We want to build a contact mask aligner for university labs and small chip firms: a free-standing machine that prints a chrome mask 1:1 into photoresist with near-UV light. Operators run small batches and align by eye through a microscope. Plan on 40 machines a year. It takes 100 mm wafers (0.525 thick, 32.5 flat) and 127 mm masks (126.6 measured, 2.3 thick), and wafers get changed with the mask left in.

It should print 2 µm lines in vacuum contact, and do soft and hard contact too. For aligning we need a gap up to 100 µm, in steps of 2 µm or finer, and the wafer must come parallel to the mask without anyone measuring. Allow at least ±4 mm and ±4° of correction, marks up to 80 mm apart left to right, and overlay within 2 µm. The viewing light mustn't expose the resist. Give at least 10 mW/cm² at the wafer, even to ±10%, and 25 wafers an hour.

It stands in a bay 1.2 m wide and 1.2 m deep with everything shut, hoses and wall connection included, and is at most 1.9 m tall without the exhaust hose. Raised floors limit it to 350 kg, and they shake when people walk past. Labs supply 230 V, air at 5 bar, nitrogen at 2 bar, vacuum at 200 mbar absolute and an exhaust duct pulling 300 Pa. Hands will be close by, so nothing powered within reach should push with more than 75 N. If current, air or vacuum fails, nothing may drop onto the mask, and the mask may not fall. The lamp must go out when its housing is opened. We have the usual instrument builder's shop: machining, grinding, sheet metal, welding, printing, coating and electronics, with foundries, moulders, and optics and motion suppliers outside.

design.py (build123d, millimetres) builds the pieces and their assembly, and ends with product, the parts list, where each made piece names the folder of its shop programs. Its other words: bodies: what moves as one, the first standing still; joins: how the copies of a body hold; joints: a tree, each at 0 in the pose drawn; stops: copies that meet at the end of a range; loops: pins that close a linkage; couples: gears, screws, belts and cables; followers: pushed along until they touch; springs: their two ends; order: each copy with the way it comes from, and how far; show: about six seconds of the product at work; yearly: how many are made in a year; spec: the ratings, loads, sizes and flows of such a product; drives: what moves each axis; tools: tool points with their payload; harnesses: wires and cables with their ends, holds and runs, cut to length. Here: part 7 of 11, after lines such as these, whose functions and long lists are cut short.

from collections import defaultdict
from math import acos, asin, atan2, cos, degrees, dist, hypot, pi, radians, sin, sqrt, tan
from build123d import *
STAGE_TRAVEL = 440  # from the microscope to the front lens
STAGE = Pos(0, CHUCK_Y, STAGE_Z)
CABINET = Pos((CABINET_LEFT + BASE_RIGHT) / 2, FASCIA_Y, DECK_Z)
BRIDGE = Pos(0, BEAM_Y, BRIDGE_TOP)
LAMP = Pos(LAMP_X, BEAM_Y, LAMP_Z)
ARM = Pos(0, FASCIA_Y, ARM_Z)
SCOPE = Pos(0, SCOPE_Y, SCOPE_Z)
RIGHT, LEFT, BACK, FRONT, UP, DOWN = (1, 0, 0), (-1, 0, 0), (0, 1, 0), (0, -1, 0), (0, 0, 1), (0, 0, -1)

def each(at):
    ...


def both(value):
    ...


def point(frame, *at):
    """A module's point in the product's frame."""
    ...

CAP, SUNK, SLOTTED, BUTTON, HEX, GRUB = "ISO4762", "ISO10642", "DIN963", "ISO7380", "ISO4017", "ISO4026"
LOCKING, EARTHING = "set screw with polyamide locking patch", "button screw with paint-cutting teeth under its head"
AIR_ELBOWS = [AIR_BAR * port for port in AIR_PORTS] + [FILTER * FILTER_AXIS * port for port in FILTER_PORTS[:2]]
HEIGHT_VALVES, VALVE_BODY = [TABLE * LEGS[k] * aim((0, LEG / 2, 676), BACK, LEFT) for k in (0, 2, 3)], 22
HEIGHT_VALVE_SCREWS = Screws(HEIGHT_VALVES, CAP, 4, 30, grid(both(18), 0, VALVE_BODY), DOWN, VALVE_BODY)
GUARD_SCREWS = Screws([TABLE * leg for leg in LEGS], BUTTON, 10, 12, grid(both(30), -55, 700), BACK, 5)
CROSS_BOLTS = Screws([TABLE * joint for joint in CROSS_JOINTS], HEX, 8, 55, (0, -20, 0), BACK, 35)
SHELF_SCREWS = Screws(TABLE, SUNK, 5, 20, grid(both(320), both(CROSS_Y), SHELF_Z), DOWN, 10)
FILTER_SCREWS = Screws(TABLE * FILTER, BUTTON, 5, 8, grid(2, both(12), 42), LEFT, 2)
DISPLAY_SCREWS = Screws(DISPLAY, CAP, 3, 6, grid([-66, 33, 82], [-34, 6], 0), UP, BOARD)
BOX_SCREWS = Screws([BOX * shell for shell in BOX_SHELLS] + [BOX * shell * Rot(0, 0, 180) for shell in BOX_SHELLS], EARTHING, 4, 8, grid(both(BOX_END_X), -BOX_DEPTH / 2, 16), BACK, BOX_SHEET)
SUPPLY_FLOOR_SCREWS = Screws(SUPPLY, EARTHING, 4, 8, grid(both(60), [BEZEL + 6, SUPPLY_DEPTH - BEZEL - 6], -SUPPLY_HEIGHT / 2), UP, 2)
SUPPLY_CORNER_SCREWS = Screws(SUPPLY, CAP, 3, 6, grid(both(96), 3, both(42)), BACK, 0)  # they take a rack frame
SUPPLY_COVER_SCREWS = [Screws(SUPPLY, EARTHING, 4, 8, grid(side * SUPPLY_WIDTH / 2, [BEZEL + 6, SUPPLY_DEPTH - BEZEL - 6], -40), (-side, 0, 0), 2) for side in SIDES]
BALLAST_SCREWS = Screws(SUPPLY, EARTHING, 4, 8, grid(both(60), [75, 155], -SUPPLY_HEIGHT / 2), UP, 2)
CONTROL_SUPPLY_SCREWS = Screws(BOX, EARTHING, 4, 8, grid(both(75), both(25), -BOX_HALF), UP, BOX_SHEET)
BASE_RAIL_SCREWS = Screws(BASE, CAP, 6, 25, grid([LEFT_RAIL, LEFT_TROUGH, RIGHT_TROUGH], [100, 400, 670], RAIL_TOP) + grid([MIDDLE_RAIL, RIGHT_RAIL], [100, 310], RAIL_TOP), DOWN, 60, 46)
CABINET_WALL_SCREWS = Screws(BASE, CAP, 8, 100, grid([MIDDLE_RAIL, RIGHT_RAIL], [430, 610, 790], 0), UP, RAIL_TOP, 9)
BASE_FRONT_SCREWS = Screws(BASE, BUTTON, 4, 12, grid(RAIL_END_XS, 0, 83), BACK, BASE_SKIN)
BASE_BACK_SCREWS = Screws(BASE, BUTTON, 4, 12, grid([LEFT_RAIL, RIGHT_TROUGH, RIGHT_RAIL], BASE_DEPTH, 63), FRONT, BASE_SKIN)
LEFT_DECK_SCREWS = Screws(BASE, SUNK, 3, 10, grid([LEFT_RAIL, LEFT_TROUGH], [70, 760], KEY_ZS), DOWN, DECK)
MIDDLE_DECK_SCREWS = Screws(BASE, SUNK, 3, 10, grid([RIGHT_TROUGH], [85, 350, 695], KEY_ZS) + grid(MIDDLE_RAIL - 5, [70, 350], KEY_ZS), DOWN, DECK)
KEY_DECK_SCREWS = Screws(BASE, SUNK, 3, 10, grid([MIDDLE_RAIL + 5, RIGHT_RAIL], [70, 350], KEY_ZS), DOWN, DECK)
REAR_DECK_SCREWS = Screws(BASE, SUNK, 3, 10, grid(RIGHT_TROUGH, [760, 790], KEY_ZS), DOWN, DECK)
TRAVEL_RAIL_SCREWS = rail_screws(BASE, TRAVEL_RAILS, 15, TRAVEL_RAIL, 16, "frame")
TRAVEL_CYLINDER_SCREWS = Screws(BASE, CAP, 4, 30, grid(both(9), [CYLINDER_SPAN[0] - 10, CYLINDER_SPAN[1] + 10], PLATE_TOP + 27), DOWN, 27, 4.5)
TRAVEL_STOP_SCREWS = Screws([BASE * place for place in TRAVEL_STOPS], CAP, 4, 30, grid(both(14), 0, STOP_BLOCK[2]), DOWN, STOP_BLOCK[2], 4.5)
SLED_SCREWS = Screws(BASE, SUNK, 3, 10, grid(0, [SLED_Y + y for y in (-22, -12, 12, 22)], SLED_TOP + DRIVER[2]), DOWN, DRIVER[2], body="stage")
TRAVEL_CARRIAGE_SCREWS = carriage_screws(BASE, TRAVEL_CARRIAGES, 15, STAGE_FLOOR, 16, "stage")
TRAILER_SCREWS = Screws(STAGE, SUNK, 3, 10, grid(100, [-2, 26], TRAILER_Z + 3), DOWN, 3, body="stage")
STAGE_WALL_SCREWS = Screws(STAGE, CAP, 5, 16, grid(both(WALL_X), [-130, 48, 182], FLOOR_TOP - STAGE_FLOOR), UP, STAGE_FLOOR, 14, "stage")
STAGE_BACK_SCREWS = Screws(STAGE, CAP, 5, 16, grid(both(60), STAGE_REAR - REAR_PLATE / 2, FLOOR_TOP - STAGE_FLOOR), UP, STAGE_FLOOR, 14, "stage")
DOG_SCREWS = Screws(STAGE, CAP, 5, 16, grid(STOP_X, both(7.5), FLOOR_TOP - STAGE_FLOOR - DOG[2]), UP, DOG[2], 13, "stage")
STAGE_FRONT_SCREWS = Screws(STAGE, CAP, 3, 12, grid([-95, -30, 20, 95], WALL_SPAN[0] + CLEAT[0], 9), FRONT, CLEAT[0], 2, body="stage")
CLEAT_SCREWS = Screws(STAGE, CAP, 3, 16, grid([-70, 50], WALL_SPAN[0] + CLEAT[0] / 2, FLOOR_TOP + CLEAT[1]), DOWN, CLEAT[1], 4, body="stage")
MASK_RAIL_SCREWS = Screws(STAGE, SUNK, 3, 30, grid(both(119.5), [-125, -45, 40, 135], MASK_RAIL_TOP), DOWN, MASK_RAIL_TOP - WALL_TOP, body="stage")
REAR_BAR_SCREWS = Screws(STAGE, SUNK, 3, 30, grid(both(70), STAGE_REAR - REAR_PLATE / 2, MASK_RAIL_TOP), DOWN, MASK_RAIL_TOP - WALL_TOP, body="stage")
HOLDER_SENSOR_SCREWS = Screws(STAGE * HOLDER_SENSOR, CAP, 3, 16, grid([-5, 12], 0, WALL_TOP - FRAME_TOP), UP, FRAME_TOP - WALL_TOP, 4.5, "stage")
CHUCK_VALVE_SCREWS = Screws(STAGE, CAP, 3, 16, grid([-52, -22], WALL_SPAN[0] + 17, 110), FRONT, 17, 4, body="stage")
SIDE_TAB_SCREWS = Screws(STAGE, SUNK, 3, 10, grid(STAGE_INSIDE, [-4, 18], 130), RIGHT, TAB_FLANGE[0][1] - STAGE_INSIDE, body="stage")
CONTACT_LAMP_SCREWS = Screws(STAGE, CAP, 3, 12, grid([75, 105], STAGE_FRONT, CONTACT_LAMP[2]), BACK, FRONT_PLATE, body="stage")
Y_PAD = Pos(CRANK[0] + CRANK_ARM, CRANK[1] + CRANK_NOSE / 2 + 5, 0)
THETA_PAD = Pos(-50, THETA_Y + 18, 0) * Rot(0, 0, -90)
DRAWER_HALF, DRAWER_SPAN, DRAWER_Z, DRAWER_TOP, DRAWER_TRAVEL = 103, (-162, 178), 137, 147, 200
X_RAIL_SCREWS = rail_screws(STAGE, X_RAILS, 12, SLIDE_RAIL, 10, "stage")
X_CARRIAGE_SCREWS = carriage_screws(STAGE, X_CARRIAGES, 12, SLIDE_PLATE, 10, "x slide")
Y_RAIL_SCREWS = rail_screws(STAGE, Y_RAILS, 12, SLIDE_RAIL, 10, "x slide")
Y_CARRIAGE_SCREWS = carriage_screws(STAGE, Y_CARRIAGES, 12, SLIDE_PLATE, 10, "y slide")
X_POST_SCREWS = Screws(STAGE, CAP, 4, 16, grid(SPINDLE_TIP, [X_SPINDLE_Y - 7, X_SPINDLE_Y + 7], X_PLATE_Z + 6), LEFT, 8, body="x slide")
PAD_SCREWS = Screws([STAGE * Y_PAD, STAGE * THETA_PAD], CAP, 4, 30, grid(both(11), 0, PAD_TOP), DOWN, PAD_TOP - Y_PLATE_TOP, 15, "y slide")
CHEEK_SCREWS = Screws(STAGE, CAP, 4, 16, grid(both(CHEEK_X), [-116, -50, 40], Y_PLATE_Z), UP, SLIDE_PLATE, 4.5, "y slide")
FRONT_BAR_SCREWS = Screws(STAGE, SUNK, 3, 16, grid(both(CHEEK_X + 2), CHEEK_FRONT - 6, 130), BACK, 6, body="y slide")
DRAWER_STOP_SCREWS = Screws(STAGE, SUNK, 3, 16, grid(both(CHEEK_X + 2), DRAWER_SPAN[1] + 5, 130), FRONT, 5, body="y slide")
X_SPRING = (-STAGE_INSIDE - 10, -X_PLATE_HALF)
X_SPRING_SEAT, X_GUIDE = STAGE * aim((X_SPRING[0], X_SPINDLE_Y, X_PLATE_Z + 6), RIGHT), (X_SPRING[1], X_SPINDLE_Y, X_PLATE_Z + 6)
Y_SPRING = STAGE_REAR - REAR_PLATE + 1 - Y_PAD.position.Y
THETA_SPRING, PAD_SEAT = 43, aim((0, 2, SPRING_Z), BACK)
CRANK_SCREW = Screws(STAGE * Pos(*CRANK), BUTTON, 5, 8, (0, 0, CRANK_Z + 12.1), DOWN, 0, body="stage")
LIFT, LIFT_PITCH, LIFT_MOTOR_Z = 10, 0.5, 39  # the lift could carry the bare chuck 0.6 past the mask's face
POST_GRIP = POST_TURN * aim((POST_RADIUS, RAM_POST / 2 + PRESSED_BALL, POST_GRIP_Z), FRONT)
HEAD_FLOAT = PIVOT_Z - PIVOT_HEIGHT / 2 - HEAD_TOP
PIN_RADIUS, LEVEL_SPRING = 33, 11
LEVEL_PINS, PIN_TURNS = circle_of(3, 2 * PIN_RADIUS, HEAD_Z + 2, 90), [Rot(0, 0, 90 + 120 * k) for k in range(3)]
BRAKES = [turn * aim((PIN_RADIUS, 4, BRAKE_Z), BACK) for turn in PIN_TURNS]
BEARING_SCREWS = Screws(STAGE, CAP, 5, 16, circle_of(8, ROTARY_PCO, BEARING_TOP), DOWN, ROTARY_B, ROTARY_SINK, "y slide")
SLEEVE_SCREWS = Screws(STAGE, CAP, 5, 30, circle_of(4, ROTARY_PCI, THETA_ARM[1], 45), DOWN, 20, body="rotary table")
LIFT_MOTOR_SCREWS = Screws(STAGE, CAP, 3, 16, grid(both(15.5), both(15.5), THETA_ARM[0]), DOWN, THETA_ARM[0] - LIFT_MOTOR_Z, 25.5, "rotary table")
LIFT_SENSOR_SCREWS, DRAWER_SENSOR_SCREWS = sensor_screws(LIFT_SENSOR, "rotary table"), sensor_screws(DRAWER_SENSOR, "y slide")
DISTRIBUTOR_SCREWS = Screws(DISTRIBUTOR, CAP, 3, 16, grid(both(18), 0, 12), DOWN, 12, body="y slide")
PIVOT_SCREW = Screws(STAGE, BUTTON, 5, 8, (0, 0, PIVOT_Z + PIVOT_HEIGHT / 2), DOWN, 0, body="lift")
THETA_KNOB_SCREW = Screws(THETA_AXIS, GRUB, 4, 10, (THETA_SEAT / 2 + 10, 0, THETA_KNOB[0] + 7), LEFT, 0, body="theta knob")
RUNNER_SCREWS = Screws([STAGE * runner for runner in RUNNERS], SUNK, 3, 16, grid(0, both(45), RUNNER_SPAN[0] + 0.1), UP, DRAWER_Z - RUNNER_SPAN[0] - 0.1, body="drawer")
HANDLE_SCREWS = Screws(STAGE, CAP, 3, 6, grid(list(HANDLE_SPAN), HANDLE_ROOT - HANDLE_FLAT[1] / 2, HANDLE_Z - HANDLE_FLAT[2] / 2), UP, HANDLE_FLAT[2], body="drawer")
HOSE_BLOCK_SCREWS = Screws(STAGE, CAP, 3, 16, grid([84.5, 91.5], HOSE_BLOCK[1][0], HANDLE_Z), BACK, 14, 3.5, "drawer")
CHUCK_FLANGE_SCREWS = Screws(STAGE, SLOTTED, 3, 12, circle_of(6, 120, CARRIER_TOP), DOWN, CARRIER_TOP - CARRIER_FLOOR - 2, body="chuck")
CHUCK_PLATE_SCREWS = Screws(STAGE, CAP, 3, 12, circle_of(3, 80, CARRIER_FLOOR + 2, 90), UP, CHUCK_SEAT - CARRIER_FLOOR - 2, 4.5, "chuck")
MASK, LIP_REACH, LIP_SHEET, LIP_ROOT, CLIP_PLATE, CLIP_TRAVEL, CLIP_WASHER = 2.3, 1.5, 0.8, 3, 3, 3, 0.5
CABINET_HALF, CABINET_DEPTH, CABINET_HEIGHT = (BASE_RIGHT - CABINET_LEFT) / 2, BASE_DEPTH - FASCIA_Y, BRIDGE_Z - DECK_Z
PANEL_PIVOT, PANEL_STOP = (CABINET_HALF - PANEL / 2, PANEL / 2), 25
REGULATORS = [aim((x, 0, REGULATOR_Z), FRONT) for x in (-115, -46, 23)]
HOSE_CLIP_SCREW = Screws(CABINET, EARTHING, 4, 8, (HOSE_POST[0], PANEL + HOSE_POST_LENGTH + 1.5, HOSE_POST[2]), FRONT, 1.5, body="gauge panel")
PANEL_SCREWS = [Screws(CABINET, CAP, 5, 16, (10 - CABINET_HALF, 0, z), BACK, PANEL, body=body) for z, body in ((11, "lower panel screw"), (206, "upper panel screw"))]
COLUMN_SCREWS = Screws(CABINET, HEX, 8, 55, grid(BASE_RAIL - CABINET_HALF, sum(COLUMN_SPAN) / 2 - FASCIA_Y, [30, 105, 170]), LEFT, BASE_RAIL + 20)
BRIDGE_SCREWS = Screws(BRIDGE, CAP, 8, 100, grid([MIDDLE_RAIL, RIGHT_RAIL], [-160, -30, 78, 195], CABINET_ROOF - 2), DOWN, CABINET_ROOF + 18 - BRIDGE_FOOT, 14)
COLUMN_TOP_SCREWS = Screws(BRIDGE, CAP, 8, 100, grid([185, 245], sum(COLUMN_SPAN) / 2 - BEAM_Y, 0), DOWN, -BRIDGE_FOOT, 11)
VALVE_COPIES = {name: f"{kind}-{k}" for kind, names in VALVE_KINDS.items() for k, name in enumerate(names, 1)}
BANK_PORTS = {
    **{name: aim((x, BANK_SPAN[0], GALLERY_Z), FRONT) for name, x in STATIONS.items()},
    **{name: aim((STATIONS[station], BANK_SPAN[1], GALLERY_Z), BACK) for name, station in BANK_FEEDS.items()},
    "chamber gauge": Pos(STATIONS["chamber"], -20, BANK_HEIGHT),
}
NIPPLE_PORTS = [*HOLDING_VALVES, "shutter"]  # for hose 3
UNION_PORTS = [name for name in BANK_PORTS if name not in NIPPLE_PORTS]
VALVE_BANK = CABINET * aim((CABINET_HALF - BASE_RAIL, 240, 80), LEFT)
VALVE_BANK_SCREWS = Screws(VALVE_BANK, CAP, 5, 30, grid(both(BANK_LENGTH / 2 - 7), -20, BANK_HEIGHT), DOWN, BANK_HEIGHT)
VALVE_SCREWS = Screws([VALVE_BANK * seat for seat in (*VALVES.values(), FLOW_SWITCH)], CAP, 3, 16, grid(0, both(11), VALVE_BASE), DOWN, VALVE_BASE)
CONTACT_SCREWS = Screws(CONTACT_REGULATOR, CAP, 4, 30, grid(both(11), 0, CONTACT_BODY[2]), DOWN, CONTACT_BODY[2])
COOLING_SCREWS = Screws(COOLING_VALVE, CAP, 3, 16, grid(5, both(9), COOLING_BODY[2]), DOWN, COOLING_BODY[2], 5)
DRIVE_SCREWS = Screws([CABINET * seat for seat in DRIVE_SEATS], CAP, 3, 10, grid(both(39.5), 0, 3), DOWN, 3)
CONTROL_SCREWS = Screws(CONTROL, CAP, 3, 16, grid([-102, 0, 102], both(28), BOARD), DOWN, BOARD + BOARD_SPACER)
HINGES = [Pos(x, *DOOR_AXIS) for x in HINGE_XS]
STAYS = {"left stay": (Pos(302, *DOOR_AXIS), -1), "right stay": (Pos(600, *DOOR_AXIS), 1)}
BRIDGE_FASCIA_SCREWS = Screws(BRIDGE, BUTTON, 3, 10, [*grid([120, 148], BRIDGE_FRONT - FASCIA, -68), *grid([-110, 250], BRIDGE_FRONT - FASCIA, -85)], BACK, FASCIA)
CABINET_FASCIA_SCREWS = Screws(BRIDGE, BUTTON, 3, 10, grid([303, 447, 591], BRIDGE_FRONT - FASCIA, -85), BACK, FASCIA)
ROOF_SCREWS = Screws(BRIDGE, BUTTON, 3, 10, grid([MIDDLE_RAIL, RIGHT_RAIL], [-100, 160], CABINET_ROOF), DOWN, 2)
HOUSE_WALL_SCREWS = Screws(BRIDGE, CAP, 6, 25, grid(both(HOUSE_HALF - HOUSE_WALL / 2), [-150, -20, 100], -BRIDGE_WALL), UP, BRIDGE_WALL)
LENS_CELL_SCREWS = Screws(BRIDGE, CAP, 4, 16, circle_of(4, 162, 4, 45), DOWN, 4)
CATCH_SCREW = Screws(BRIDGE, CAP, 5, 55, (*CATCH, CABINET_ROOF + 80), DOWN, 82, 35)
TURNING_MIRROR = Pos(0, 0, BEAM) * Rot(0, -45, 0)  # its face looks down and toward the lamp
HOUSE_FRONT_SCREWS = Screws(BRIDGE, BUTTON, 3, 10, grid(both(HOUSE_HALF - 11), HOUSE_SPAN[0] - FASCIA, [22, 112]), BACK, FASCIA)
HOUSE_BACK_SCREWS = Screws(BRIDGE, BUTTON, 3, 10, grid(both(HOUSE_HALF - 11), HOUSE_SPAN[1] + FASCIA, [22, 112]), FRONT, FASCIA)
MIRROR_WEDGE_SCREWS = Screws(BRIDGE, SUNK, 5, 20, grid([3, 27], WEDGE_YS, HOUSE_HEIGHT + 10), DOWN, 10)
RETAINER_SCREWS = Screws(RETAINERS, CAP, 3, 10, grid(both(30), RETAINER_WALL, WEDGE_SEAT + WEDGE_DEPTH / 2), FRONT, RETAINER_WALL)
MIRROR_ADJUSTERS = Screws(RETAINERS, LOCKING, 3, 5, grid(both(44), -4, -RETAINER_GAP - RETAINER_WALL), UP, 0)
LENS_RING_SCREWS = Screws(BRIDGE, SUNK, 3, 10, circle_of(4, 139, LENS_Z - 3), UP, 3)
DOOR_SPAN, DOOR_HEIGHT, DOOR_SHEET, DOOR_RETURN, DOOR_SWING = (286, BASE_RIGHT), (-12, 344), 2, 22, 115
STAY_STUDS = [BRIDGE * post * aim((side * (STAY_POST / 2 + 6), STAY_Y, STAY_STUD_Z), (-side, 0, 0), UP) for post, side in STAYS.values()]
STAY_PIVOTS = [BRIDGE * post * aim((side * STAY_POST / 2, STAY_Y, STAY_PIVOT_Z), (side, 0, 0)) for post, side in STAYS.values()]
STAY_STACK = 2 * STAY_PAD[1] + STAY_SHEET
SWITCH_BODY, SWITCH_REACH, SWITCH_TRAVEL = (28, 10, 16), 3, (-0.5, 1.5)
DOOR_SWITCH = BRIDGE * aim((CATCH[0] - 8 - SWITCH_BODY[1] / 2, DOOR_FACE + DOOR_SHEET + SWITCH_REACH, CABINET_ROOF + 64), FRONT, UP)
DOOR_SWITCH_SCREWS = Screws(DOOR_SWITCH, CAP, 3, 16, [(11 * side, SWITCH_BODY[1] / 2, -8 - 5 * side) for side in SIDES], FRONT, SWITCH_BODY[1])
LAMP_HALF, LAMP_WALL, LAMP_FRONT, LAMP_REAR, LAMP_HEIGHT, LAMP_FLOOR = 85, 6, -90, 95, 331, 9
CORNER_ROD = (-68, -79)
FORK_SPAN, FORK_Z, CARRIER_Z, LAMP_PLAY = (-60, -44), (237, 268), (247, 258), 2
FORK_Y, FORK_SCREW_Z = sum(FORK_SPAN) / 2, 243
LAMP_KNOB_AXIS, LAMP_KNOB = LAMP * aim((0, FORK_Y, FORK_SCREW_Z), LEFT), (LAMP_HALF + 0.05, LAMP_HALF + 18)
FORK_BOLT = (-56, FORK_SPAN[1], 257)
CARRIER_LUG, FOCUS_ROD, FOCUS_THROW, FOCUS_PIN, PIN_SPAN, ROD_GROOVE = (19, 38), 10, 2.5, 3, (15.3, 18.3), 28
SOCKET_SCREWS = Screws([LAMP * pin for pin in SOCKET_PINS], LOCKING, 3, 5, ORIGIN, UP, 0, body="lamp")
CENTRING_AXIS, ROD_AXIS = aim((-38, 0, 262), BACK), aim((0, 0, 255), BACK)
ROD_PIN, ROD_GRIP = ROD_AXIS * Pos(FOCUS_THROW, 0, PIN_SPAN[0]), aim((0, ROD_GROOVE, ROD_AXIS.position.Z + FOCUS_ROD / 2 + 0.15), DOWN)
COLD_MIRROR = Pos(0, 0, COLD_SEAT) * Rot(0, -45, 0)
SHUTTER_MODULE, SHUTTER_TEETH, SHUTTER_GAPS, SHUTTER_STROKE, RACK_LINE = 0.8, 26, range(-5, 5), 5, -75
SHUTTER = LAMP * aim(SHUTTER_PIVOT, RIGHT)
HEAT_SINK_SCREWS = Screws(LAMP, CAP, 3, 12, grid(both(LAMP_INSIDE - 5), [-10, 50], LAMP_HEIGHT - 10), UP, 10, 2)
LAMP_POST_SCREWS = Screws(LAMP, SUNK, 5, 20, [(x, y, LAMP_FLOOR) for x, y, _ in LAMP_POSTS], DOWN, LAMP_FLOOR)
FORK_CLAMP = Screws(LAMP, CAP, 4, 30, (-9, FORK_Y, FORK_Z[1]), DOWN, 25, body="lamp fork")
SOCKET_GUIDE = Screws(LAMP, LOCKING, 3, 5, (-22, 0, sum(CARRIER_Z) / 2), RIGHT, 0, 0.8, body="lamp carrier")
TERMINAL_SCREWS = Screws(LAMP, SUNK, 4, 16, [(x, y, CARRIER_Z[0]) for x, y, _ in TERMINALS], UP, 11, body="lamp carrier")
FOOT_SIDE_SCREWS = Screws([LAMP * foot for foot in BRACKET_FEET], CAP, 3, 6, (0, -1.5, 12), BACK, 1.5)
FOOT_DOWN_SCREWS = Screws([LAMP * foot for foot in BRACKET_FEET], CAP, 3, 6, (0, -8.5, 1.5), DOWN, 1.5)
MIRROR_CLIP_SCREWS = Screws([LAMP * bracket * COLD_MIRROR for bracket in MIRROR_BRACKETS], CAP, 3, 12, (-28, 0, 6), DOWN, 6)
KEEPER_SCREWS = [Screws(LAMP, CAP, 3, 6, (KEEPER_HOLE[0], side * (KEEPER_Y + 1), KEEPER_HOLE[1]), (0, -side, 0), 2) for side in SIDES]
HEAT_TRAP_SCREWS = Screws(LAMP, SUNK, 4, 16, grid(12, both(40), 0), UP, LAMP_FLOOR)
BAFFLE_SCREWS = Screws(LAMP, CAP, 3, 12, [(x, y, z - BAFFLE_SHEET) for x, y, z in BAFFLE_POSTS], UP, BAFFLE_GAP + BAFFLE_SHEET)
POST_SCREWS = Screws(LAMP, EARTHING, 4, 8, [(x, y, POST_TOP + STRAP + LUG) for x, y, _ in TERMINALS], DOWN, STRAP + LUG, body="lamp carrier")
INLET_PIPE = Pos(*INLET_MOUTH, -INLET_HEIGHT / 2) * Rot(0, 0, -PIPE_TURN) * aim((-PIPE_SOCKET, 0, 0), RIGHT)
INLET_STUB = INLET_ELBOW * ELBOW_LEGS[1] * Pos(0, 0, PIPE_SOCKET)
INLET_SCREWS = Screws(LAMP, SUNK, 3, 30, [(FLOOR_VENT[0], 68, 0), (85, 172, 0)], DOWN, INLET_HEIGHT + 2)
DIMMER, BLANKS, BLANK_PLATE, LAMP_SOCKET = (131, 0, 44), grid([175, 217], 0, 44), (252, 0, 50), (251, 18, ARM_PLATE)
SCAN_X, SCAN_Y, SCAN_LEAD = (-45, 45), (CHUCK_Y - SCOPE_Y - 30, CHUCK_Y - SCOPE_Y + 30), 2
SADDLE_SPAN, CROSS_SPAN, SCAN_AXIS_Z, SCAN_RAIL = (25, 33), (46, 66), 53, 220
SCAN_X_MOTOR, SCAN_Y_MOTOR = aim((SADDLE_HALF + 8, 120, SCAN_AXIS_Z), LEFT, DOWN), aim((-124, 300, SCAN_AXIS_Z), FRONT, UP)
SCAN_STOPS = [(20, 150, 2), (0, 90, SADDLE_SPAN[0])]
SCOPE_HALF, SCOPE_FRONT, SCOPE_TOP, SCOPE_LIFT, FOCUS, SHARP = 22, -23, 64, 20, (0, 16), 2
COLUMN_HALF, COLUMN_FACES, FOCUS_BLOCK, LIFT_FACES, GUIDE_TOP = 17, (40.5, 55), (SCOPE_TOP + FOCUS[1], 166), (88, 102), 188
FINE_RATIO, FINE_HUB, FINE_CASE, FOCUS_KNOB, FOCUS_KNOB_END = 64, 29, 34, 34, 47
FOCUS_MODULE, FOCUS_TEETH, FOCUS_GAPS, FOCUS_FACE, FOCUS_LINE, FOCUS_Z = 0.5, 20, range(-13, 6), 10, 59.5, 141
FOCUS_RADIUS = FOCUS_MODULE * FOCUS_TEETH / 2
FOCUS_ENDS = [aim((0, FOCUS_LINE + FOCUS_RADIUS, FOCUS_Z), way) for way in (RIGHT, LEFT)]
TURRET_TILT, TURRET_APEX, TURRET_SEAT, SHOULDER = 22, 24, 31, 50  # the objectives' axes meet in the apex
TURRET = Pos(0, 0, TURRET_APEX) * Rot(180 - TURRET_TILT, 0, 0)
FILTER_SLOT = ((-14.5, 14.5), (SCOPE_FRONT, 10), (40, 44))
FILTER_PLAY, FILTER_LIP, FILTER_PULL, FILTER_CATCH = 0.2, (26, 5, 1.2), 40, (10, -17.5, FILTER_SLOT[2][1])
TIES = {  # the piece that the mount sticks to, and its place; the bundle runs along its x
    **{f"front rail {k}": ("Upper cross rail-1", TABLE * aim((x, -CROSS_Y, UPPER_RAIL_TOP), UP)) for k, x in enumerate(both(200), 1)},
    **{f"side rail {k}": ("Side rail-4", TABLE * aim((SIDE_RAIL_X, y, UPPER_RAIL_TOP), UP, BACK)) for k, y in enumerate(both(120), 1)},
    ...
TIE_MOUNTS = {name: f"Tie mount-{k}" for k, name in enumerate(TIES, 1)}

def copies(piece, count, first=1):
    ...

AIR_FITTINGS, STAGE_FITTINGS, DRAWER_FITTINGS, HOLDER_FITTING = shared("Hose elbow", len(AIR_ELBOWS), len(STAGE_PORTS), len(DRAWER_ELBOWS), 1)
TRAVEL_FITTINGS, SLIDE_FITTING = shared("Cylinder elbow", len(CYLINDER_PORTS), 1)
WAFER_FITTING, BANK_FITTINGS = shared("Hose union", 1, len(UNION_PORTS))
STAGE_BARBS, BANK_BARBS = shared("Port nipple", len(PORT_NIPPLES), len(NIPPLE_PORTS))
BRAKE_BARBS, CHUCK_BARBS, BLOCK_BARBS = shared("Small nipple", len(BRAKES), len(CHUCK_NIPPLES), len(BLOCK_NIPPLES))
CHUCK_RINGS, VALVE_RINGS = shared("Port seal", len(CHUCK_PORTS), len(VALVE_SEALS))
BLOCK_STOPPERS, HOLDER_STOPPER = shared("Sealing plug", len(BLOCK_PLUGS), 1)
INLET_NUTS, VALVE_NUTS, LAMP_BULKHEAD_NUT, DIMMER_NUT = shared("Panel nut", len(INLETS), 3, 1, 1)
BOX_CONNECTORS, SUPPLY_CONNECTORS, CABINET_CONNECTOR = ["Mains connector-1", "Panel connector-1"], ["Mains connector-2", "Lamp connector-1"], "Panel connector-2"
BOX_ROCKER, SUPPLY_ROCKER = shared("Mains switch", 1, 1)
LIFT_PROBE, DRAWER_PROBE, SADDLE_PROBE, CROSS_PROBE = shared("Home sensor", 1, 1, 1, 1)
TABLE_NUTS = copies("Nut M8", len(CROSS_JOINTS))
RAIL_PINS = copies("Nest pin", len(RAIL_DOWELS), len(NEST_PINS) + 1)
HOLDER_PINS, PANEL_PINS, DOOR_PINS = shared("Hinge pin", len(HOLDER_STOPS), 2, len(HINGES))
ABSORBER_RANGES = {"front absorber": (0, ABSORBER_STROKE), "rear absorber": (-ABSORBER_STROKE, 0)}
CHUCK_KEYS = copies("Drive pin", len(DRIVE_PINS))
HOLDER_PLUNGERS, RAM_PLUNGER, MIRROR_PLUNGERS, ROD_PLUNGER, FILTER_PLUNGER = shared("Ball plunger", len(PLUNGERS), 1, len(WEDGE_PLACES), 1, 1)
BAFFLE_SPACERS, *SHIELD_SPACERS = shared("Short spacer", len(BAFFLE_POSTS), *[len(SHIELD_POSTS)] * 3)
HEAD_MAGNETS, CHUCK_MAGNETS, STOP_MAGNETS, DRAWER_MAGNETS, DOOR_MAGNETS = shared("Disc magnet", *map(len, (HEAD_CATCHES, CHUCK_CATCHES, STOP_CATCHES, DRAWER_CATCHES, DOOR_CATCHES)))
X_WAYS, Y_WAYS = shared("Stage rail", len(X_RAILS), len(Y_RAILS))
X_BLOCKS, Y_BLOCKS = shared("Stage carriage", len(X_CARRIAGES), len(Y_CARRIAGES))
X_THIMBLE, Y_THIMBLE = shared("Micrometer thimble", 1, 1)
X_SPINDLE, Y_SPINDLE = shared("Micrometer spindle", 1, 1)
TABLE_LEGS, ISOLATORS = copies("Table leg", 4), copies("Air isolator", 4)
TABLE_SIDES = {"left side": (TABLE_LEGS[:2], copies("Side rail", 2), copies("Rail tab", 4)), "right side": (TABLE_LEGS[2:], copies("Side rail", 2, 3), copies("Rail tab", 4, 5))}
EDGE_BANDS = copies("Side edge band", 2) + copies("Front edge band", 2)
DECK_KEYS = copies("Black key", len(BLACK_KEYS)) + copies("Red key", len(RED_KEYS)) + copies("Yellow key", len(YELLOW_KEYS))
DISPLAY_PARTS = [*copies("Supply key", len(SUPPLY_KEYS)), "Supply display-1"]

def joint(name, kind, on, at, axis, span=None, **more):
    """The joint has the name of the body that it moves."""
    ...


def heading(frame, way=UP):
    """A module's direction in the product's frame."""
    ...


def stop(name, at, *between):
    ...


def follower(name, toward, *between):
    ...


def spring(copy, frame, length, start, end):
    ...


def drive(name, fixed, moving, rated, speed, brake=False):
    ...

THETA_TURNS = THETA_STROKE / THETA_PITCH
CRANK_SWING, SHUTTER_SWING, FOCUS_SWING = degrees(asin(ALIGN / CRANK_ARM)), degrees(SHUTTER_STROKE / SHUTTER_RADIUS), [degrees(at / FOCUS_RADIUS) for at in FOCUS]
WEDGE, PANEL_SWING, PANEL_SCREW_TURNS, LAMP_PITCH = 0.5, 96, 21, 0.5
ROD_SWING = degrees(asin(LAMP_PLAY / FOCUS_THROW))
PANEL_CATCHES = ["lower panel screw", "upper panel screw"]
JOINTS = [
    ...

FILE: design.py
    joint("gauge panel", "hinge", "frame", point(CABINET, *PANEL_PIVOT, CABINET_HEIGHT / 2), UP, (0, PANEL_SWING), after=dict.fromkeys(PANEL_CATCHES, 360 * PANEL_SCREW_TURNS)),
    *[joint(f"regulator {k + 1}", "hinge", "gauge panel", point(CABINET * at), FRONT) for k, at in enumerate(REGULATORS)],
    joint("lamp door", "hinge", "frame", point(BRIDGE * HINGES[0]), RIGHT, (0, DOOR_SWING), holds_by=["Stay pad-2", "Door stay-1"]),
    *[joint(name, "hinge", "frame", point(pivot, 0, 0, 1.25), RIGHT) for name, pivot in zip(STAYS, STAY_PIVOTS)],
    joint("door switch", "slide", "frame", point(DOOR_SWITCH), FRONT, SWITCH_TRAVEL),
    joint("shutter rack", "slide", "frame", point(LAMP, *CORNER_ROD, 40), UP, (0, SHUTTER_STROKE)),
    joint("shutter", "hinge", "frame", point(SHUTTER), LEFT, (0, SHUTTER_SWING)),
    joint("lamp knob", "hinge", "frame", point(LAMP_KNOB_AXIS, 0, 0, LAMP_HALF), LEFT, both(360 * LAMP_PLAY / LAMP_PITCH)),
    joint("lamp fork", "slide", "frame", point(LAMP, *FORK_BOLT), RIGHT, both(LAMP_PLAY)),
    joint("centring knob", "hinge", "lamp fork", point(LAMP * CENTRING_AXIS, 0, 0, FORK_Y), FRONT, both(360 * LAMP_PLAY / LAMP_PITCH)),
    joint("lamp carrier", "slide", "lamp fork", point(LAMP, -9, FORK_Y, CARRIER_Z[0]), BACK, both(LAMP_PLAY)),
    joint("arc focus knob", "hinge", "lamp carrier", point(LAMP * ROD_AXIS, 0, 0, ROD_GROOVE), FRONT, both(ROD_SWING), holds_by=[ROD_PLUNGER, "Focus rod-1"]),
    joint("lamp", "slide", "lamp carrier", point(LAMP, 0, 0, CARRIER_Z[0]), UP, both(LAMP_PLAY)),
    joint("saddle", "slide", "frame", point(ARM, *SCAN_STOPS[1]), BACK, SCAN_Y),
    joint("saddle screw", "hinge", "frame", point(ARM * SCAN_Y_MOTOR), FRONT),
    joint("cross slide", "slide", "saddle", point(ARM, 0, 120, CROSS_SPAN[0]), RIGHT, SCAN_X),
    joint("cross screw", "hinge", "saddle", point(ARM * SCAN_X_MOTOR), LEFT),
    joint("dimmer", "hinge", "frame", point(ARM, *DIMMER), FRONT),
    joint("focus block", "slide", "cross slide", point(SCOPE, 0, LIFT_FACES[1], 160), UP, (-SCOPE_LIFT, 0)),

    joint("focus knob", "hinge", "focus block", point(SCOPE * FOCUS_ENDS[0]), LEFT, FOCUS_SWING, holds_by=["Friction washer-1", "Focus bush-1"]),
    joint("fine knob", "hinge", "focus block", point(SCOPE * FOCUS_ENDS[1], 0, 0, FINE_CASE - 2), LEFT),
    joint("microscope", "slide", "focus block", point(SCOPE, 0, sum(COLUMN_FACES) / 2, FOCUS_Z), UP, FOCUS),
    joint("filter slide", "slide", "microscope", point(SCOPE, 0, -6, sum(FILTER_SLOT[2]) / 2), FRONT, (0, FILTER_PULL), comes_out=True, holds_by=[FILTER_PLUNGER, "Yellow filter-1"]),
    joint("turret", "hinge", "microscope", point(SCOPE * TURRET, 0, 0, TURRET_SEAT + 7), heading(TURRET), holds_by=["Turret plate-1", "Turret-1"]),
]
STOPS = [
    *[stop("stage", at, "Travel dog-1", f"Shock absorber-{k}") for k, at in enumerate((0, STAGE_TRAVEL), 1)],
    *[stop(name, at, f"Absorber rod-{k}", f"Shock absorber-{k}") for k, (name, span) in enumerate(ABSORBER_RANGES.items(), 1) for at in span],
    stop("theta knob", -360 * THETA_TURNS, "Theta spindle-1", "Right cheek-1"),
    stop("theta knob", 360 * THETA_TURNS, "Theta clip-1", "Right cheek-1"),
    stop("lift", 0, "Ram-1", "Ram sleeve-1"),
    stop("lift", LIFT, "Ram-1", "Ram post-1"),
    stop("head float", -HEAD_FLOAT, "Pivot ball-1", "Ram-1"),
    stop("head float", 0, "Pivot ball-1", *PIVOT_SCREW.copies),
    stop("drawer", 0, "Drawer-1", "Drawer stop-1"),
    stop("drawer", DRAWER_TRAVEL, "Runner-2", "Front bar-1"),
    *[stop(f"mask clip {k}", at, f"Mask clip-{k}", f"Clip bolt-{2 * k}") for k in (1, 2) for at in (0, CLIP_TRAVEL)],
    stop("gauge panel", 0, "Gauge panel-1", "Left cabinet wall-1"),
    stop("gauge panel", PANEL_SWING, "Gauge panel-1", "Right cabinet wall-1"),
    stop("lamp door", 0, "Door strike-1", DOOR_MAGNETS[0]),
    stop("lamp door", DOOR_SWING, "Stay stud-1", "Door stay-1"),
    *[stop("door switch", at, "Switch plunger-1", "Door switch-1") for at in SWITCH_TRAVEL],
    *[stop("shutter rack", at, "Shutter piston-1", "Shutter cylinder-1") for at in (0, SHUTTER_STROKE)],
    *[stop("lamp fork", at, "Lamp fork-1", "Fork bolt-1") for at in both(LAMP_PLAY)],
    *[stop("lamp carrier", at, "Lamp carrier-1", *FORK_CLAMP.copies) for at in both(LAMP_PLAY)],
    *[stop("lamp", at, "Socket sleeve-1", *SOCKET_GUIDE.copies) for at in both(LAMP_PLAY)],
    *[stop("saddle", at, "Saddle-1", "Scan stop-1") for at in SCAN_Y],
    *[stop("cross slide", at, "Cross slide-1", "Scan stop-2") for at in SCAN_X],
    *[stop("focus block", at, "Air slide table-1", "Air slide body-1") for at in (-SCOPE_LIFT, 0)],
    stop("microscope", FOCUS[0], "Focus stop-1", "Focus cover-1"),
    stop("microscope", FOCUS[1], "Microscope body-1", "Focus block-1"),
    stop("filter slide", 0, "Yellow filter-1", "Microscope body-1"),
]
LOOPS = [
    {"between": ["lamp", "arc focus knob"], "type": "slot", "at": point(LAMP * ROD_PIN, 0, 0, 1), "axis": list(BACK), "along": list(RIGHT)},
    *[{"between": [name, "lamp door"], "type": "slot", "at": point(stud, 0, 0, STAY_STACK / 2), "axis": list(RIGHT), "along": list(UP)} for name, stud in zip(STAYS, STAY_STUDS)],
]
COUPLES = [
    {"follows": "lift screw", "drive": "lift", "ratio": -360 / LIFT_PITCH, "between": ["Lift screw-1", "Lift nut-1"], "unit": True},
    {"follows": "saddle screw", "drive": "saddle", "ratio": 360 / SCAN_LEAD, "between": ["Scan screw-1", "Scan nut-1"], "unit": True},
    {"follows": "cross screw", "drive": "cross slide", "ratio": 360 / SCAN_LEAD, "between": ["Scan screw-2", "Scan nut-2"], "unit": True},
    {"follows": "shutter", "drive": "shutter rack", "ratio": SHUTTER_SWING / SHUTTER_STROKE, "between": ["Shutter pinion-1", "Shutter rack-1"]},
    {"follows": "lamp fork", "drive": "lamp knob", "ratio": LAMP_PITCH / 360, "between": ["Lamp fork-1", "Lamp spindle-1"]},
    {"follows": "lamp carrier", "drive": "centring knob", "ratio": LAMP_PITCH / 360, "between": ["Lamp carrier-1", "Centring spindle-1"]},
    {"follows": "microscope", "drive": "focus knob", "ratio": radians(1) * FOCUS_RADIUS, "between": ["Focus rack-1", "Focus pinion-1"]},
    {"follows": "fine knob", "drive": "focus knob", "ratio": FINE_RATIO, "between": ["Fine knob-1", "Reducer hub-1"], "unit": True},
]
FOLLOWERS = [
    follower("x slide", 1, "X post-1", X_SPINDLE),
    follower("crank", -1, "Bell crank-1", Y_SPINDLE),
    follower("y slide", -1, "Spring pad-1", "Bell crank-1"),
    follower("rotary table", 1, "Theta pin-1", "Theta spindle-1"),
    *[follower(f"level pin {k}", 1, f"Level pin-{k}", "Levelling plate-1") for k in (1, 2, 3)],
    follower("chuck.slide", -1, "Chuck carrier-1", "Levelling plate-1"),
    follower("door switch", 1, "Switch plunger-1", "Lamp door-1"),
    *[follower(name, 1, f"Absorber rod-{k}", "Travel dog-1") for k, name in enumerate(ABSORBER_RANGES, 1)],
    {"joint": "chuck.turn", "between": ["Chuck carrier-1", CHUCK_KEYS[0]], "pushed": True},
]
SPRINGS = [
    spring("X spring-1", X_SPRING_SEAT, X_SPRING[1] - X_SPRING[0], "stage", "x slide"),
    spring("Y spring-1", STAGE * Y_PAD * PAD_SEAT, Y_SPRING, "y slide", "stage"),
    spring("Theta spring-1", STAGE * THETA_PAD * PAD_SEAT, THETA_SPRING, "y slide", "rotary table"),
    *[spring(f"Level spring-{k + 1}", STAGE * Pos(*at), LEVEL_SPRING, "lift", f"level pin {k + 1}") for k, at in enumerate(LEVEL_PINS)],
]
DRIVES = [
    drive("stage", "Travel cylinder-1", "Travel sled-1", 56, 150),  # the trough is open to hands: 68 N at the full 6 bar, and 0.3 J
    drive("lift", "Lift motor-1", "Lift screw-1", 58, 2),  # this motor and the scan's are set to 0.5 A, to stay under 75 N
    drive("saddle", "Scan motor-1", "Scan screw-1", 59, 10),
    drive("cross slide", "Scan motor-2", "Scan screw-2", 59, 10),
    drive("focus block", "Air slide body-1", "Air slide table-1", 56, 30, brake=True),  # held by the check valve in the valve bank
    drive("shutter rack", "Shutter cylinder-1", "Shutter piston-1", 20, 50),
]


# ---------------------------------------------------------------- order of assembly


def put(way, travel, *lots):
    """One step for each lot: a copy, or copies that go in together."""
    return [{"put": each(lot), "from": list(way), "travel": travel} for lot in lots]


def put_each(lot, ways, travel):
    return [step for copy, way in zip(lot, ways) for step in put(way, travel, copy)]


def led(lot, *moves):
    return [{"put": each(lot), "path": [list(move) for move in moves]}]


def screw_in(*patterns, singly=False):
    steps = []
    for pattern in patterns:
        rows = defaultdict(list)
        for copy, head in zip(pattern.copies, pattern.heads):
            rows[tuple(heading(head)), singly and copy].append(copy)
        for (way, _), row in rows.items():
            steps += put(way, pattern.length + pattern.sink + (6 if pattern.standard in (GRUB, LOCKING) else 1), row)
    return steps


def stick(*ties):
    return put_each([TIE_MOUNTS[name] for name in ties], [heading(TIES[name][1]) for name in ties], 10)


def bench(name, first, *steps):
    """A group that is built aside, starting from one lot."""
    return [{"group": name, "steps": [{"put": each(first)}, *sum(steps, [])]}]


def table_side(name, first, inward):
    legs, rails, tabs = TABLE_SIDES[name]
    return bench(name, legs[0], put(BACK, 20, rails, legs[1]), put(inward, 20, tabs), put(DOWN, 60, copies("Foot plate", 2, first), copies("Levelling foot", 2, first)))


TABLE_STEPS = [
    table_side("left side", 1, RIGHT),
    table_side("right side", 3, LEFT),
    [{"put": ["@left side"]}],
    *[bench(f"cross rail {k}", rail, put_each(copies("Rail sleeve", 8)[k - 1::4], [LEFT, RIGHT], 35)) + put(RIGHT, 60, f"@cross rail {k}")
      for k, rail in enumerate([f"{level} cross rail-{n}" for n in (1, 2) for level in ("Lower", "Upper")], 1)],
    put(RIGHT, 850, "Shelf-1"),
    put(RIGHT, 100, "@right side"),
    screw_in(CROSS_BOLTS, SHELF_SCREWS, singly=True),
    put(BACK, 25, "Table brace-1", *TABLE_NUTS),
    bench("electronics box", "Box floor-1",
          put(UP, 160, ["Control supply-1", "Box front-1", "Box back-1"]),
          put(RIGHT, 40, [*BOX_CONNECTORS, "Mains fuse-1"]),
          stick("box"),
          put(RIGHT, 20, "Earth stud-5"),
          put(LEFT, 20, BOX_ROCKER, "Earth stud-4", "Earth stud-1"),
          put(UP, 160, "Box cover-1"),
          screw_in(CONTROL_SUPPLY_SCREWS, BOX_SCREWS),
          put(DOWN, 10, copies("Case foot", 4))),
    bench("display", "Display board-1", put(FRONT, 10, DISPLAY_PARTS)),
    bench("supply front", "Supply bezel-1", put(BACK, 30, "@display", "Earth stud-7"), screw_in(DISPLAY_SCREWS), put(FRONT, 20, SUPPLY_ROCKER)),
    bench("lamp supply", "Supply floor-1",
          put(UP, 130, ["Lamp ballast-1", "Supply back-1"], "@supply front"),
          put(BACK, 40, [*SUPPLY_CONNECTORS, "Mains fuse-2"]),
          stick("ballast"),
          led("Earth stud-6", (0, -50, 0), (0, 0, 130)),
          led("Earth stud-2", (0, -30, 0), (0, 0, 100)),
          put(UP, 130, "Supply cover-1"),
          screw_in(BALLAST_SCREWS, SUPPLY_CORNER_SCREWS, SUPPLY_FLOOR_SCREWS, *SUPPLY_COVER_SCREWS),
          put(DOWN, 10, copies("Case foot", 4, 5))),
    led("@electronics box", (30, 0, 1), (0, -480, 0)),
    put(FRONT, 480, "@lamp supply"),
    put(RIGHT, 30, ["Filter bracket-1", "Air manifold-1"]),
    screw_in(FILTER_SCREWS),
    bench("filter", ["Filter regulator-1", "Filter dial-1"], put_each(AIR_FITTINGS[3:], map(heading, AIR_ELBOWS[3:]), 10)),
    put(DOWN, 50, "@filter"),
    put(UP, 60, "Regulator nut-4"),
    [{"put": copies("Leg strap", 2), "in_place": "wound"}],
    put_each(AIR_FITTINGS[:3], map(heading, AIR_ELBOWS), 10),
    put_each(copies("Leg grommet", 4), [BACK, FRONT] * 2, 12),
    put_each(copies("Height valve", 3), map(heading, HEIGHT_VALVES), 20),
    screw_in(HEIGHT_VALVE_SCREWS),
    stick(*[name for name in TIES if " rail " in name]),
    put(UP, 160, ISOLATORS, "Top plate-1", "Table top-1"),
    put_each(EDGE_BANDS, [LEFT, RIGHT, FRONT, BACK], 20),
    put(FRONT, 10, copies("Band cover", 2)),
    *[bench(f"guard {k}", f"Guard plate-{k}", put(way, 60, f"Corner guard-{k}")) + put(way, 60, f"@guard {k}") for k, way in enumerate([FRONT, BACK] * 2, 1)],
    screw_in(GUARD_SCREWS),
]
BUTTON_LENSES = ["Red button-1", "Green button-1", "Blue button-1", "Yellow button-1", *copies("White button", 2)]
BASE_STEPS = [
    bench("gauge panel", "Gauge panel-1",
          put(FRONT, 45, *[[f"Gauge case-{k}", f"Gauge dial-{k}", f"Gauge pointer-{k}"] for k in range(1, 7)]),
          put(FRONT, 45, *[list(button) for button in zip(copies("Button body", 6), BUTTON_LENSES)]),
          put(BACK, 45, copies("Gauge nut", 6), copies("Button nut", 6), [*copies("Needle valve", 2), "Toggle valve-1", "Hose post-1"], copies("Y fitting", 2), "Hose clip-1"),
          screw_in(HOSE_CLIP_SCREW),
          stick("panel left", "panel middle", "panel right", "regulator 2", "regulator 3"),
          put(BACK, 45, *[[f"Regulator-{k}", f"Regulator knob-{k}"] for k in (1, 2, 3)]),
          put(FRONT, 35, copies("Regulator nut", 3), VALVE_NUTS)),
    bench("valve bank", "Valve bank-1",
          put_each(copies("Gallery plug", 2), [FRONT, BACK], 10),
          put_each(BANK_BARBS + BANK_FITTINGS, [heading(VALVE_BANK * BANK_PORTS[name]) for name in NIPPLE_PORTS + UNION_PORTS], 10),
          put(LEFT, 10, ["Check valve-1", "Relief valve-1"], VALVE_RINGS),
          put(LEFT, 40, [*VALVE_COPIES.values(), "Flow switch-1"]),
          screw_in(VALVE_SCREWS),
          stick("bank 1", "bank 2")),
    bench("cabinet side", "Right cabinet wall-1",
          put(LEFT, 20, "@valve bank", ["Contact regulator-1", "Cooling valve-1"]),
          stick("cabinet wall"),
          screw_in(VALVE_BANK_SCREWS, CONTACT_SCREWS, COOLING_SCREWS),
          put(FRONT, 60, "@gauge panel"),
          put_each(PANEL_PINS, [DOWN, UP], 30)),
    bench("keypad", "Key deck-1", put(UP, 20, DECK_KEYS), put(DOWN, 10, "Key board-1")),
    bench("base", "Base plate-1",
          put(DOWN, 20, copies("Base foot", 4)),
          put(UP, 40, RAIL_PINS, "Trough liner-1", copies("Travel rail", 2), ["Travel cylinder-1", "Travel sled-1"], "Sled driver-1"),
          put(RIGHT, 10, copies("Reed switch", 2)),
          put(UP, 30, copies("Travel stop", 2)),
          screw_in(TRAVEL_RAIL_SCREWS, TRAVEL_CYLINDER_SCREWS, TRAVEL_STOP_SCREWS, SLED_SCREWS),
          put_each([[f"Shock absorber-{k}", f"Absorber rod-{k}"] for k in (1, 2)], [FRONT, BACK], 40),
          put_each(TRAVEL_FITTINGS, [FRONT, BACK], 10),
          stick(*[name for name, (host, _) in TIES.items() if host in ("Base plate-1", "Trough liner-1")]),
          put(FRONT, 340, copies("Travel carriage", 4)[1::2], copies("Travel carriage", 4)[::2]),
          put(UP, 40, ["Left base rail-1", "Left trough rail-1", "Right trough rail-1", "Middle base rail-1", "Right base rail-1"]),
          put_each(["Base front-1", "Base back-1"], [FRONT, BACK], 20),
          screw_in(BASE_RAIL_SCREWS, BASE_FRONT_SCREWS, BASE_BACK_SCREWS),
          put_each(copies("Lifting boss", 4) + copies("Boss cap", 4), [LEFT, LEFT, RIGHT, RIGHT] * 2, 25),
          put(UP, 20, "Left deck-1", "Rear deck-1", "@keypad"),
          screw_in(LEFT_DECK_SCREWS, REAR_DECK_SCREWS, KEY_DECK_SCREWS),
          put(UP, 30, "Left mat-1", "Key mat-1", "Left cabinet wall-1", "@cabinet side"),
          put(RIGHT, 20, [*copies("Stepper drive", 3), *copies("Board spacer", 6), "Earth stud-3"], "Control board-1"),
          led(CONTROL_SCREWS.copies, (70, 0, 0), (0, 0, 280)),
          screw_in(CABINET_WALL_SCREWS, DRIVE_SCREWS, *PANEL_SCREWS)),
    put(UP, 50, "@base"),
]
STAGE_STEPS = [
    bench("stage housing", "Stage floor-1",
          put(UP, 20, [TIE_MOUNTS["channel 1"], TIE_MOUNTS["channel 2"]], [*X_WAYS, "Crank post-1"]),
          screw_in(X_RAIL_SCREWS),
          put_each(X_BLOCKS, [LEFT, RIGHT] * 2, 100),
          put(UP, 170, ["Left stage wall-1", "Right stage wall-1"], "Stage back-1"),
          put(DOWN, 10, "Travel dog-1"),
          screw_in(STAGE_WALL_SCREWS, STAGE_BACK_SCREWS, DOG_SCREWS),
          put(LEFT, 50, "Side tab-1"),
          screw_in(SIDE_TAB_SCREWS)),
    put(UP, 60, "@stage housing"),
    led("Trailing arm-1", (-72, 0, 0), (0, 0, 180)),
    screw_in(TRAVEL_CARRIAGE_SCREWS, TRAILER_SCREWS),
    stick("well", "stage side", "stage floor", "stage ports", "stage right 1", "stage right 2", "stage back"),
    bench("x slide", "X plate-1",
          put(UP, 20, ["X post-1", *Y_WAYS]),
          put(LEFT, 25, "Spring guide-1"),
          screw_in(X_POST_SCREWS, Y_RAIL_SCREWS),
          put_each(Y_BLOCKS, [FRONT, BACK] * 2, 60)),
    put(UP, 160, "@x slide", "X spring-1"),
    screw_in(X_CARRIAGE_SCREWS),
    bench("levelling plate", "Levelling plate-1", put(DOWN, 10, ["Pivot ring-1", "Pivot ball-1"]), put(UP, 10, CHUCK_KEYS, HEAD_MAGNETS)),
    bench("ram", "Ram-1", put(DOWN, 20, "Lift nut-1")),
    bench("lift", "Ram sleeve-1",
          put(DOWN, 40, ["Lift motor-1", "Lift screw-1"]),
          screw_in(LIFT_MOTOR_SCREWS)),
    *[bench(f"piston {k}", f"Brake piston-{k}", put(way, 5, f"Brake seal-{k}")) + bench(f"brake {k}", f"Pin brake-{k}", put(way, 30, f"@piston {k}", f"Brake cap-{k}", BRAKE_BARBS[k - 1]))
      for k, way in enumerate(map(heading, BRAKES), 1)],
    bench("y slide", "Y plate-1",
          put(UP, 20, ["Bearing outer ring-1", "Bearing inner ring-1"]),
          screw_in(BEARING_SCREWS),
          put(UP, 70, "@lift", "Theta arm-1", ["Theta pin-1", LIFT_PROBE, "Brake distributor-1"], copies("Spring pad", 2), "Theta spring-1"),
          put_each(copies("Spring guide", 2, 2), [BACK, LEFT], 45),
          screw_in(SLEEVE_SCREWS, PAD_SCREWS, LIFT_SENSOR_SCREWS, DISTRIBUTOR_SCREWS),
          put(UP, 80, "Ball cage-1", "@ram", "Ram post-1", copies("Level spring", 3), copies("Level pin", 3), "@levelling plate"),
          put(heading(POST_GRIP, DOWN), 30, RAM_PLUNGER),
          put_each([f"@brake {k}" for k in (1, 2, 3)], map(heading, BRAKES), 20),
          put(UP, 100, ["Left cheek-1", "Right cheek-1"]),
          put(BACK, 20, "Drawer stop-1"),
          put(FRONT, 10, STOP_MAGNETS),
          put(UP, 25, DRAWER_PROBE),
          screw_in(PIVOT_SCREW, CHEEK_SCREWS, DRAWER_STOP_SCREWS, DRAWER_SENSOR_SCREWS)),
    put(UP, 170, "@y slide"),
    screw_in(Y_CARRIAGE_SCREWS),
    stick("slide front", "slide rear"),
    led("Bell crank-1", (0, 0, 13), (12, -10, 0), (0, 0, 100)),
    led(CRANK_SCREW.copies, (0, 0, 10), (12, -10, 0), (0, 0, 100)),
    put(UP, 100, "Y spring-1"),
    stick("cheek"),
    put(RIGHT, 130, ["Micrometer sleeve-1", X_THIMBLE, X_SPINDLE], "Theta spindle-1", "Theta knob-1"),
    put(UP, 60, "Theta clip-1"),
    put(LEFT, 40, ["Micrometer sleeve-2", Y_THIMBLE, Y_SPINDLE]),
    bench("stage front", "Stage front-1",
          put(BACK, 20, ["Contact lamp-1", "Chuck valve-1", "Front cleat-1", *STAGE_BARBS]),
          stick("stage front"),
          screw_in(CONTACT_LAMP_SCREWS, CHUCK_VALVE_SCREWS, STAGE_FRONT_SCREWS),
          put(FRONT, 20, STAGE_FITTINGS, copies("Stage rocker", 2))),
    put(FRONT, 30, "@stage front"),
    put(UP, 170, CLEAT_SCREWS.copies),
    led("Middle deck-1", (0, 0, 6), (0, -800, 0)),
    screw_in(MIDDLE_DECK_SCREWS),
    led("Middle mat-1", (0, 0, 4), (0, -800, 0)),
    bench("drawer", "Drawer-1", put(DOWN, 10, copies("Runner", 2), "Drawer handle-1"), screw_in(RUNNER_SCREWS, HANDLE_SCREWS), put(BACK, 10, DRAWER_MAGNETS)),
    put(FRONT, 350, "@drawer", "Front bar-1"),
    screw_in(THETA_KNOB_SCREW, FRONT_BAR_SCREWS),
    put(FRONT, 20, "Hose block-1"),
    put(BACK, 10, BLOCK_BARBS),
    put(UP, 10, BLOCK_STOPPERS),
    screw_in(HOSE_BLOCK_SCREWS),
    put_each([*DRAWER_FITTINGS, WAFER_FITTING], [LEFT, RIGHT, DOWN], 10),
    bench("chuck top", "Chuck body-1", put(UP, 10, CHUCK_RINGS, "Chuck plate-1", "Seal lip-1"), screw_in(CHUCK_PLATE_SCREWS)),
    bench("chuck", "Chuck carrier-1", put(DOWN, 10, CHUCK_MAGNETS), put(UP, 20, "Carrier ring-1", "@chuck top"), screw_in(CHUCK_FLANGE_SCREWS), put(FRONT, 20, copies("Link tube", 3), CHUCK_BARBS)),
    bench("mask frame", "Mask frame-1", put(DOWN, 20, HOLDER_PLUNGERS), put(UP, 10, "Holder sensor-1"), screw_in(HOLDER_SENSOR_SCREWS)),
    put(UP, 40, "@chuck", "@mask frame", ["Left mask rail-1", "Right mask rail-1"], "Rear bar-1"),
    screw_in(MASK_RAIL_SCREWS, REAR_BAR_SCREWS),
    put(FRONT, 20, HOLDER_PINS),
]

BRIDGE_STEPS = [
    put(UP, 230, "Column-1"),
    screw_in(COLUMN_SCREWS),
    bench("mirror", "House roof-1", put(DOWN, 10, copies("Mirror wedge", 2)), screw_in(MIRROR_WEDGE_SCREWS),
          put(heading(TURNING_MIRROR, DOWN), 20, "Turning mirror-1"),
          put_each(copies("Mirror retainer", 2), [FRONT, BACK], 15),
          screw_in(RETAINER_SCREWS, MIRROR_ADJUSTERS),
          put(heading(TURNING_MIRROR), 15, MIRROR_PLUNGERS)),
    bench("front lens", "Lens cell-1", put(DOWN, 25, "Front lens-1", "Lens ring-1"), screw_in(LENS_RING_SCREWS)),
    bench("bridge", "Bridge-1",
          put(UP, 60, "@front lens", ["Left house wall-1", "Right house wall-1"]),
          stick("cabinet top", "under roof", "bridge rear", "bridge rib"),
          put(FRONT, 20, ["Bridge fascia-1", "Cabinet fascia-1"]),
          put_each(copies("House cover", 2), [FRONT, BACK], 20),
          screw_in(LENS_CELL_SCREWS, HOUSE_WALL_SCREWS, BRIDGE_FASCIA_SCREWS, CABINET_FASCIA_SCREWS, HOUSE_FRONT_SCREWS, HOUSE_BACK_SCREWS),
          put(FRONT, 80, ["Timer-1", "Timer face-1"], copies("Signal lamp", 2))),
    put(UP, 130, "@bridge", "@mirror"),
    screw_in(BRIDGE_SCREWS, COLUMN_TOP_SCREWS),
    put(UP, 20, "Cabinet roof-1", [*copies("Lamp post", 4), "Catch post-1"]),
    put(FRONT, 10, DOOR_MAGNETS),
    put(LEFT, 10, ["Door switch-1", "Switch plunger-1"]),
    bench("air inlet", "Inlet block-1", put(heading(INLET_PIPE), 20, "Inlet pipe-1", "Inlet elbow-1"), put(heading(INLET_STUB), 20, "Inlet stub-1")),
    put(UP, 20, "Roof grommet-1", "@air inlet"),
    stick("roof front", "roof middle", "roof rear"),
    screw_in(ROOF_SCREWS, CATCH_SCREW, DOOR_SWITCH_SCREWS, INLET_SCREWS),
]
LAMP_STEPS = [
    bench("lamp floor", "Lamp floor-1",
          put(UP, 30, ["Heat trap-1", *copies("Mirror bracket", 2)], ["Shutter cylinder-1", "Shutter piston-1"], "Shutter rack-1"),
          put_each(copies("Bracket foot", 4), [FRONT, BACK] * 2, 20),
          screw_in(HEAT_TRAP_SCREWS, FOOT_SIDE_SCREWS, FOOT_DOWN_SCREWS),
          put(heading(COLD_MIRROR), 20, "Cold mirror-1", copies("Mirror clip", 2)),
          put_each(copies("Mirror keeper", 2), [FRONT, BACK], 10),
          screw_in(MIRROR_CLIP_SCREWS, *KEEPER_SCREWS)),
    put(UP, 20, "@lamp floor"),
    screw_in(LAMP_POST_SCREWS),
    bench("lamp socket", "Lamp socket-1", put(UP, 60, "Socket sleeve-1"), screw_in(SOCKET_SCREWS)),
    bench("lamp holder", "Lamp carrier-1",
          put(DOWN, 60, "@lamp socket"),
          put(UP, 60, ["Lamp adapter-1", *copies("Terminal post", 2), "Bond post-2"], "Post strap-1"),
          put(FRONT, 20, "Lamp fork-1"),
          screw_in(TERMINAL_SCREWS, SOCKET_GUIDE, FORK_CLAMP, POST_SCREWS),
          put(RIGHT, 20, "Nitrogen nozzle-1")),
    bench("lamp roof", "Heat sink-1", put(DOWN, 10, copies("Corner bar", 2), BAFFLE_SPACERS, "Light baffle-1"), screw_in(HEAT_SINK_SCREWS, BAFFLE_SCREWS)),
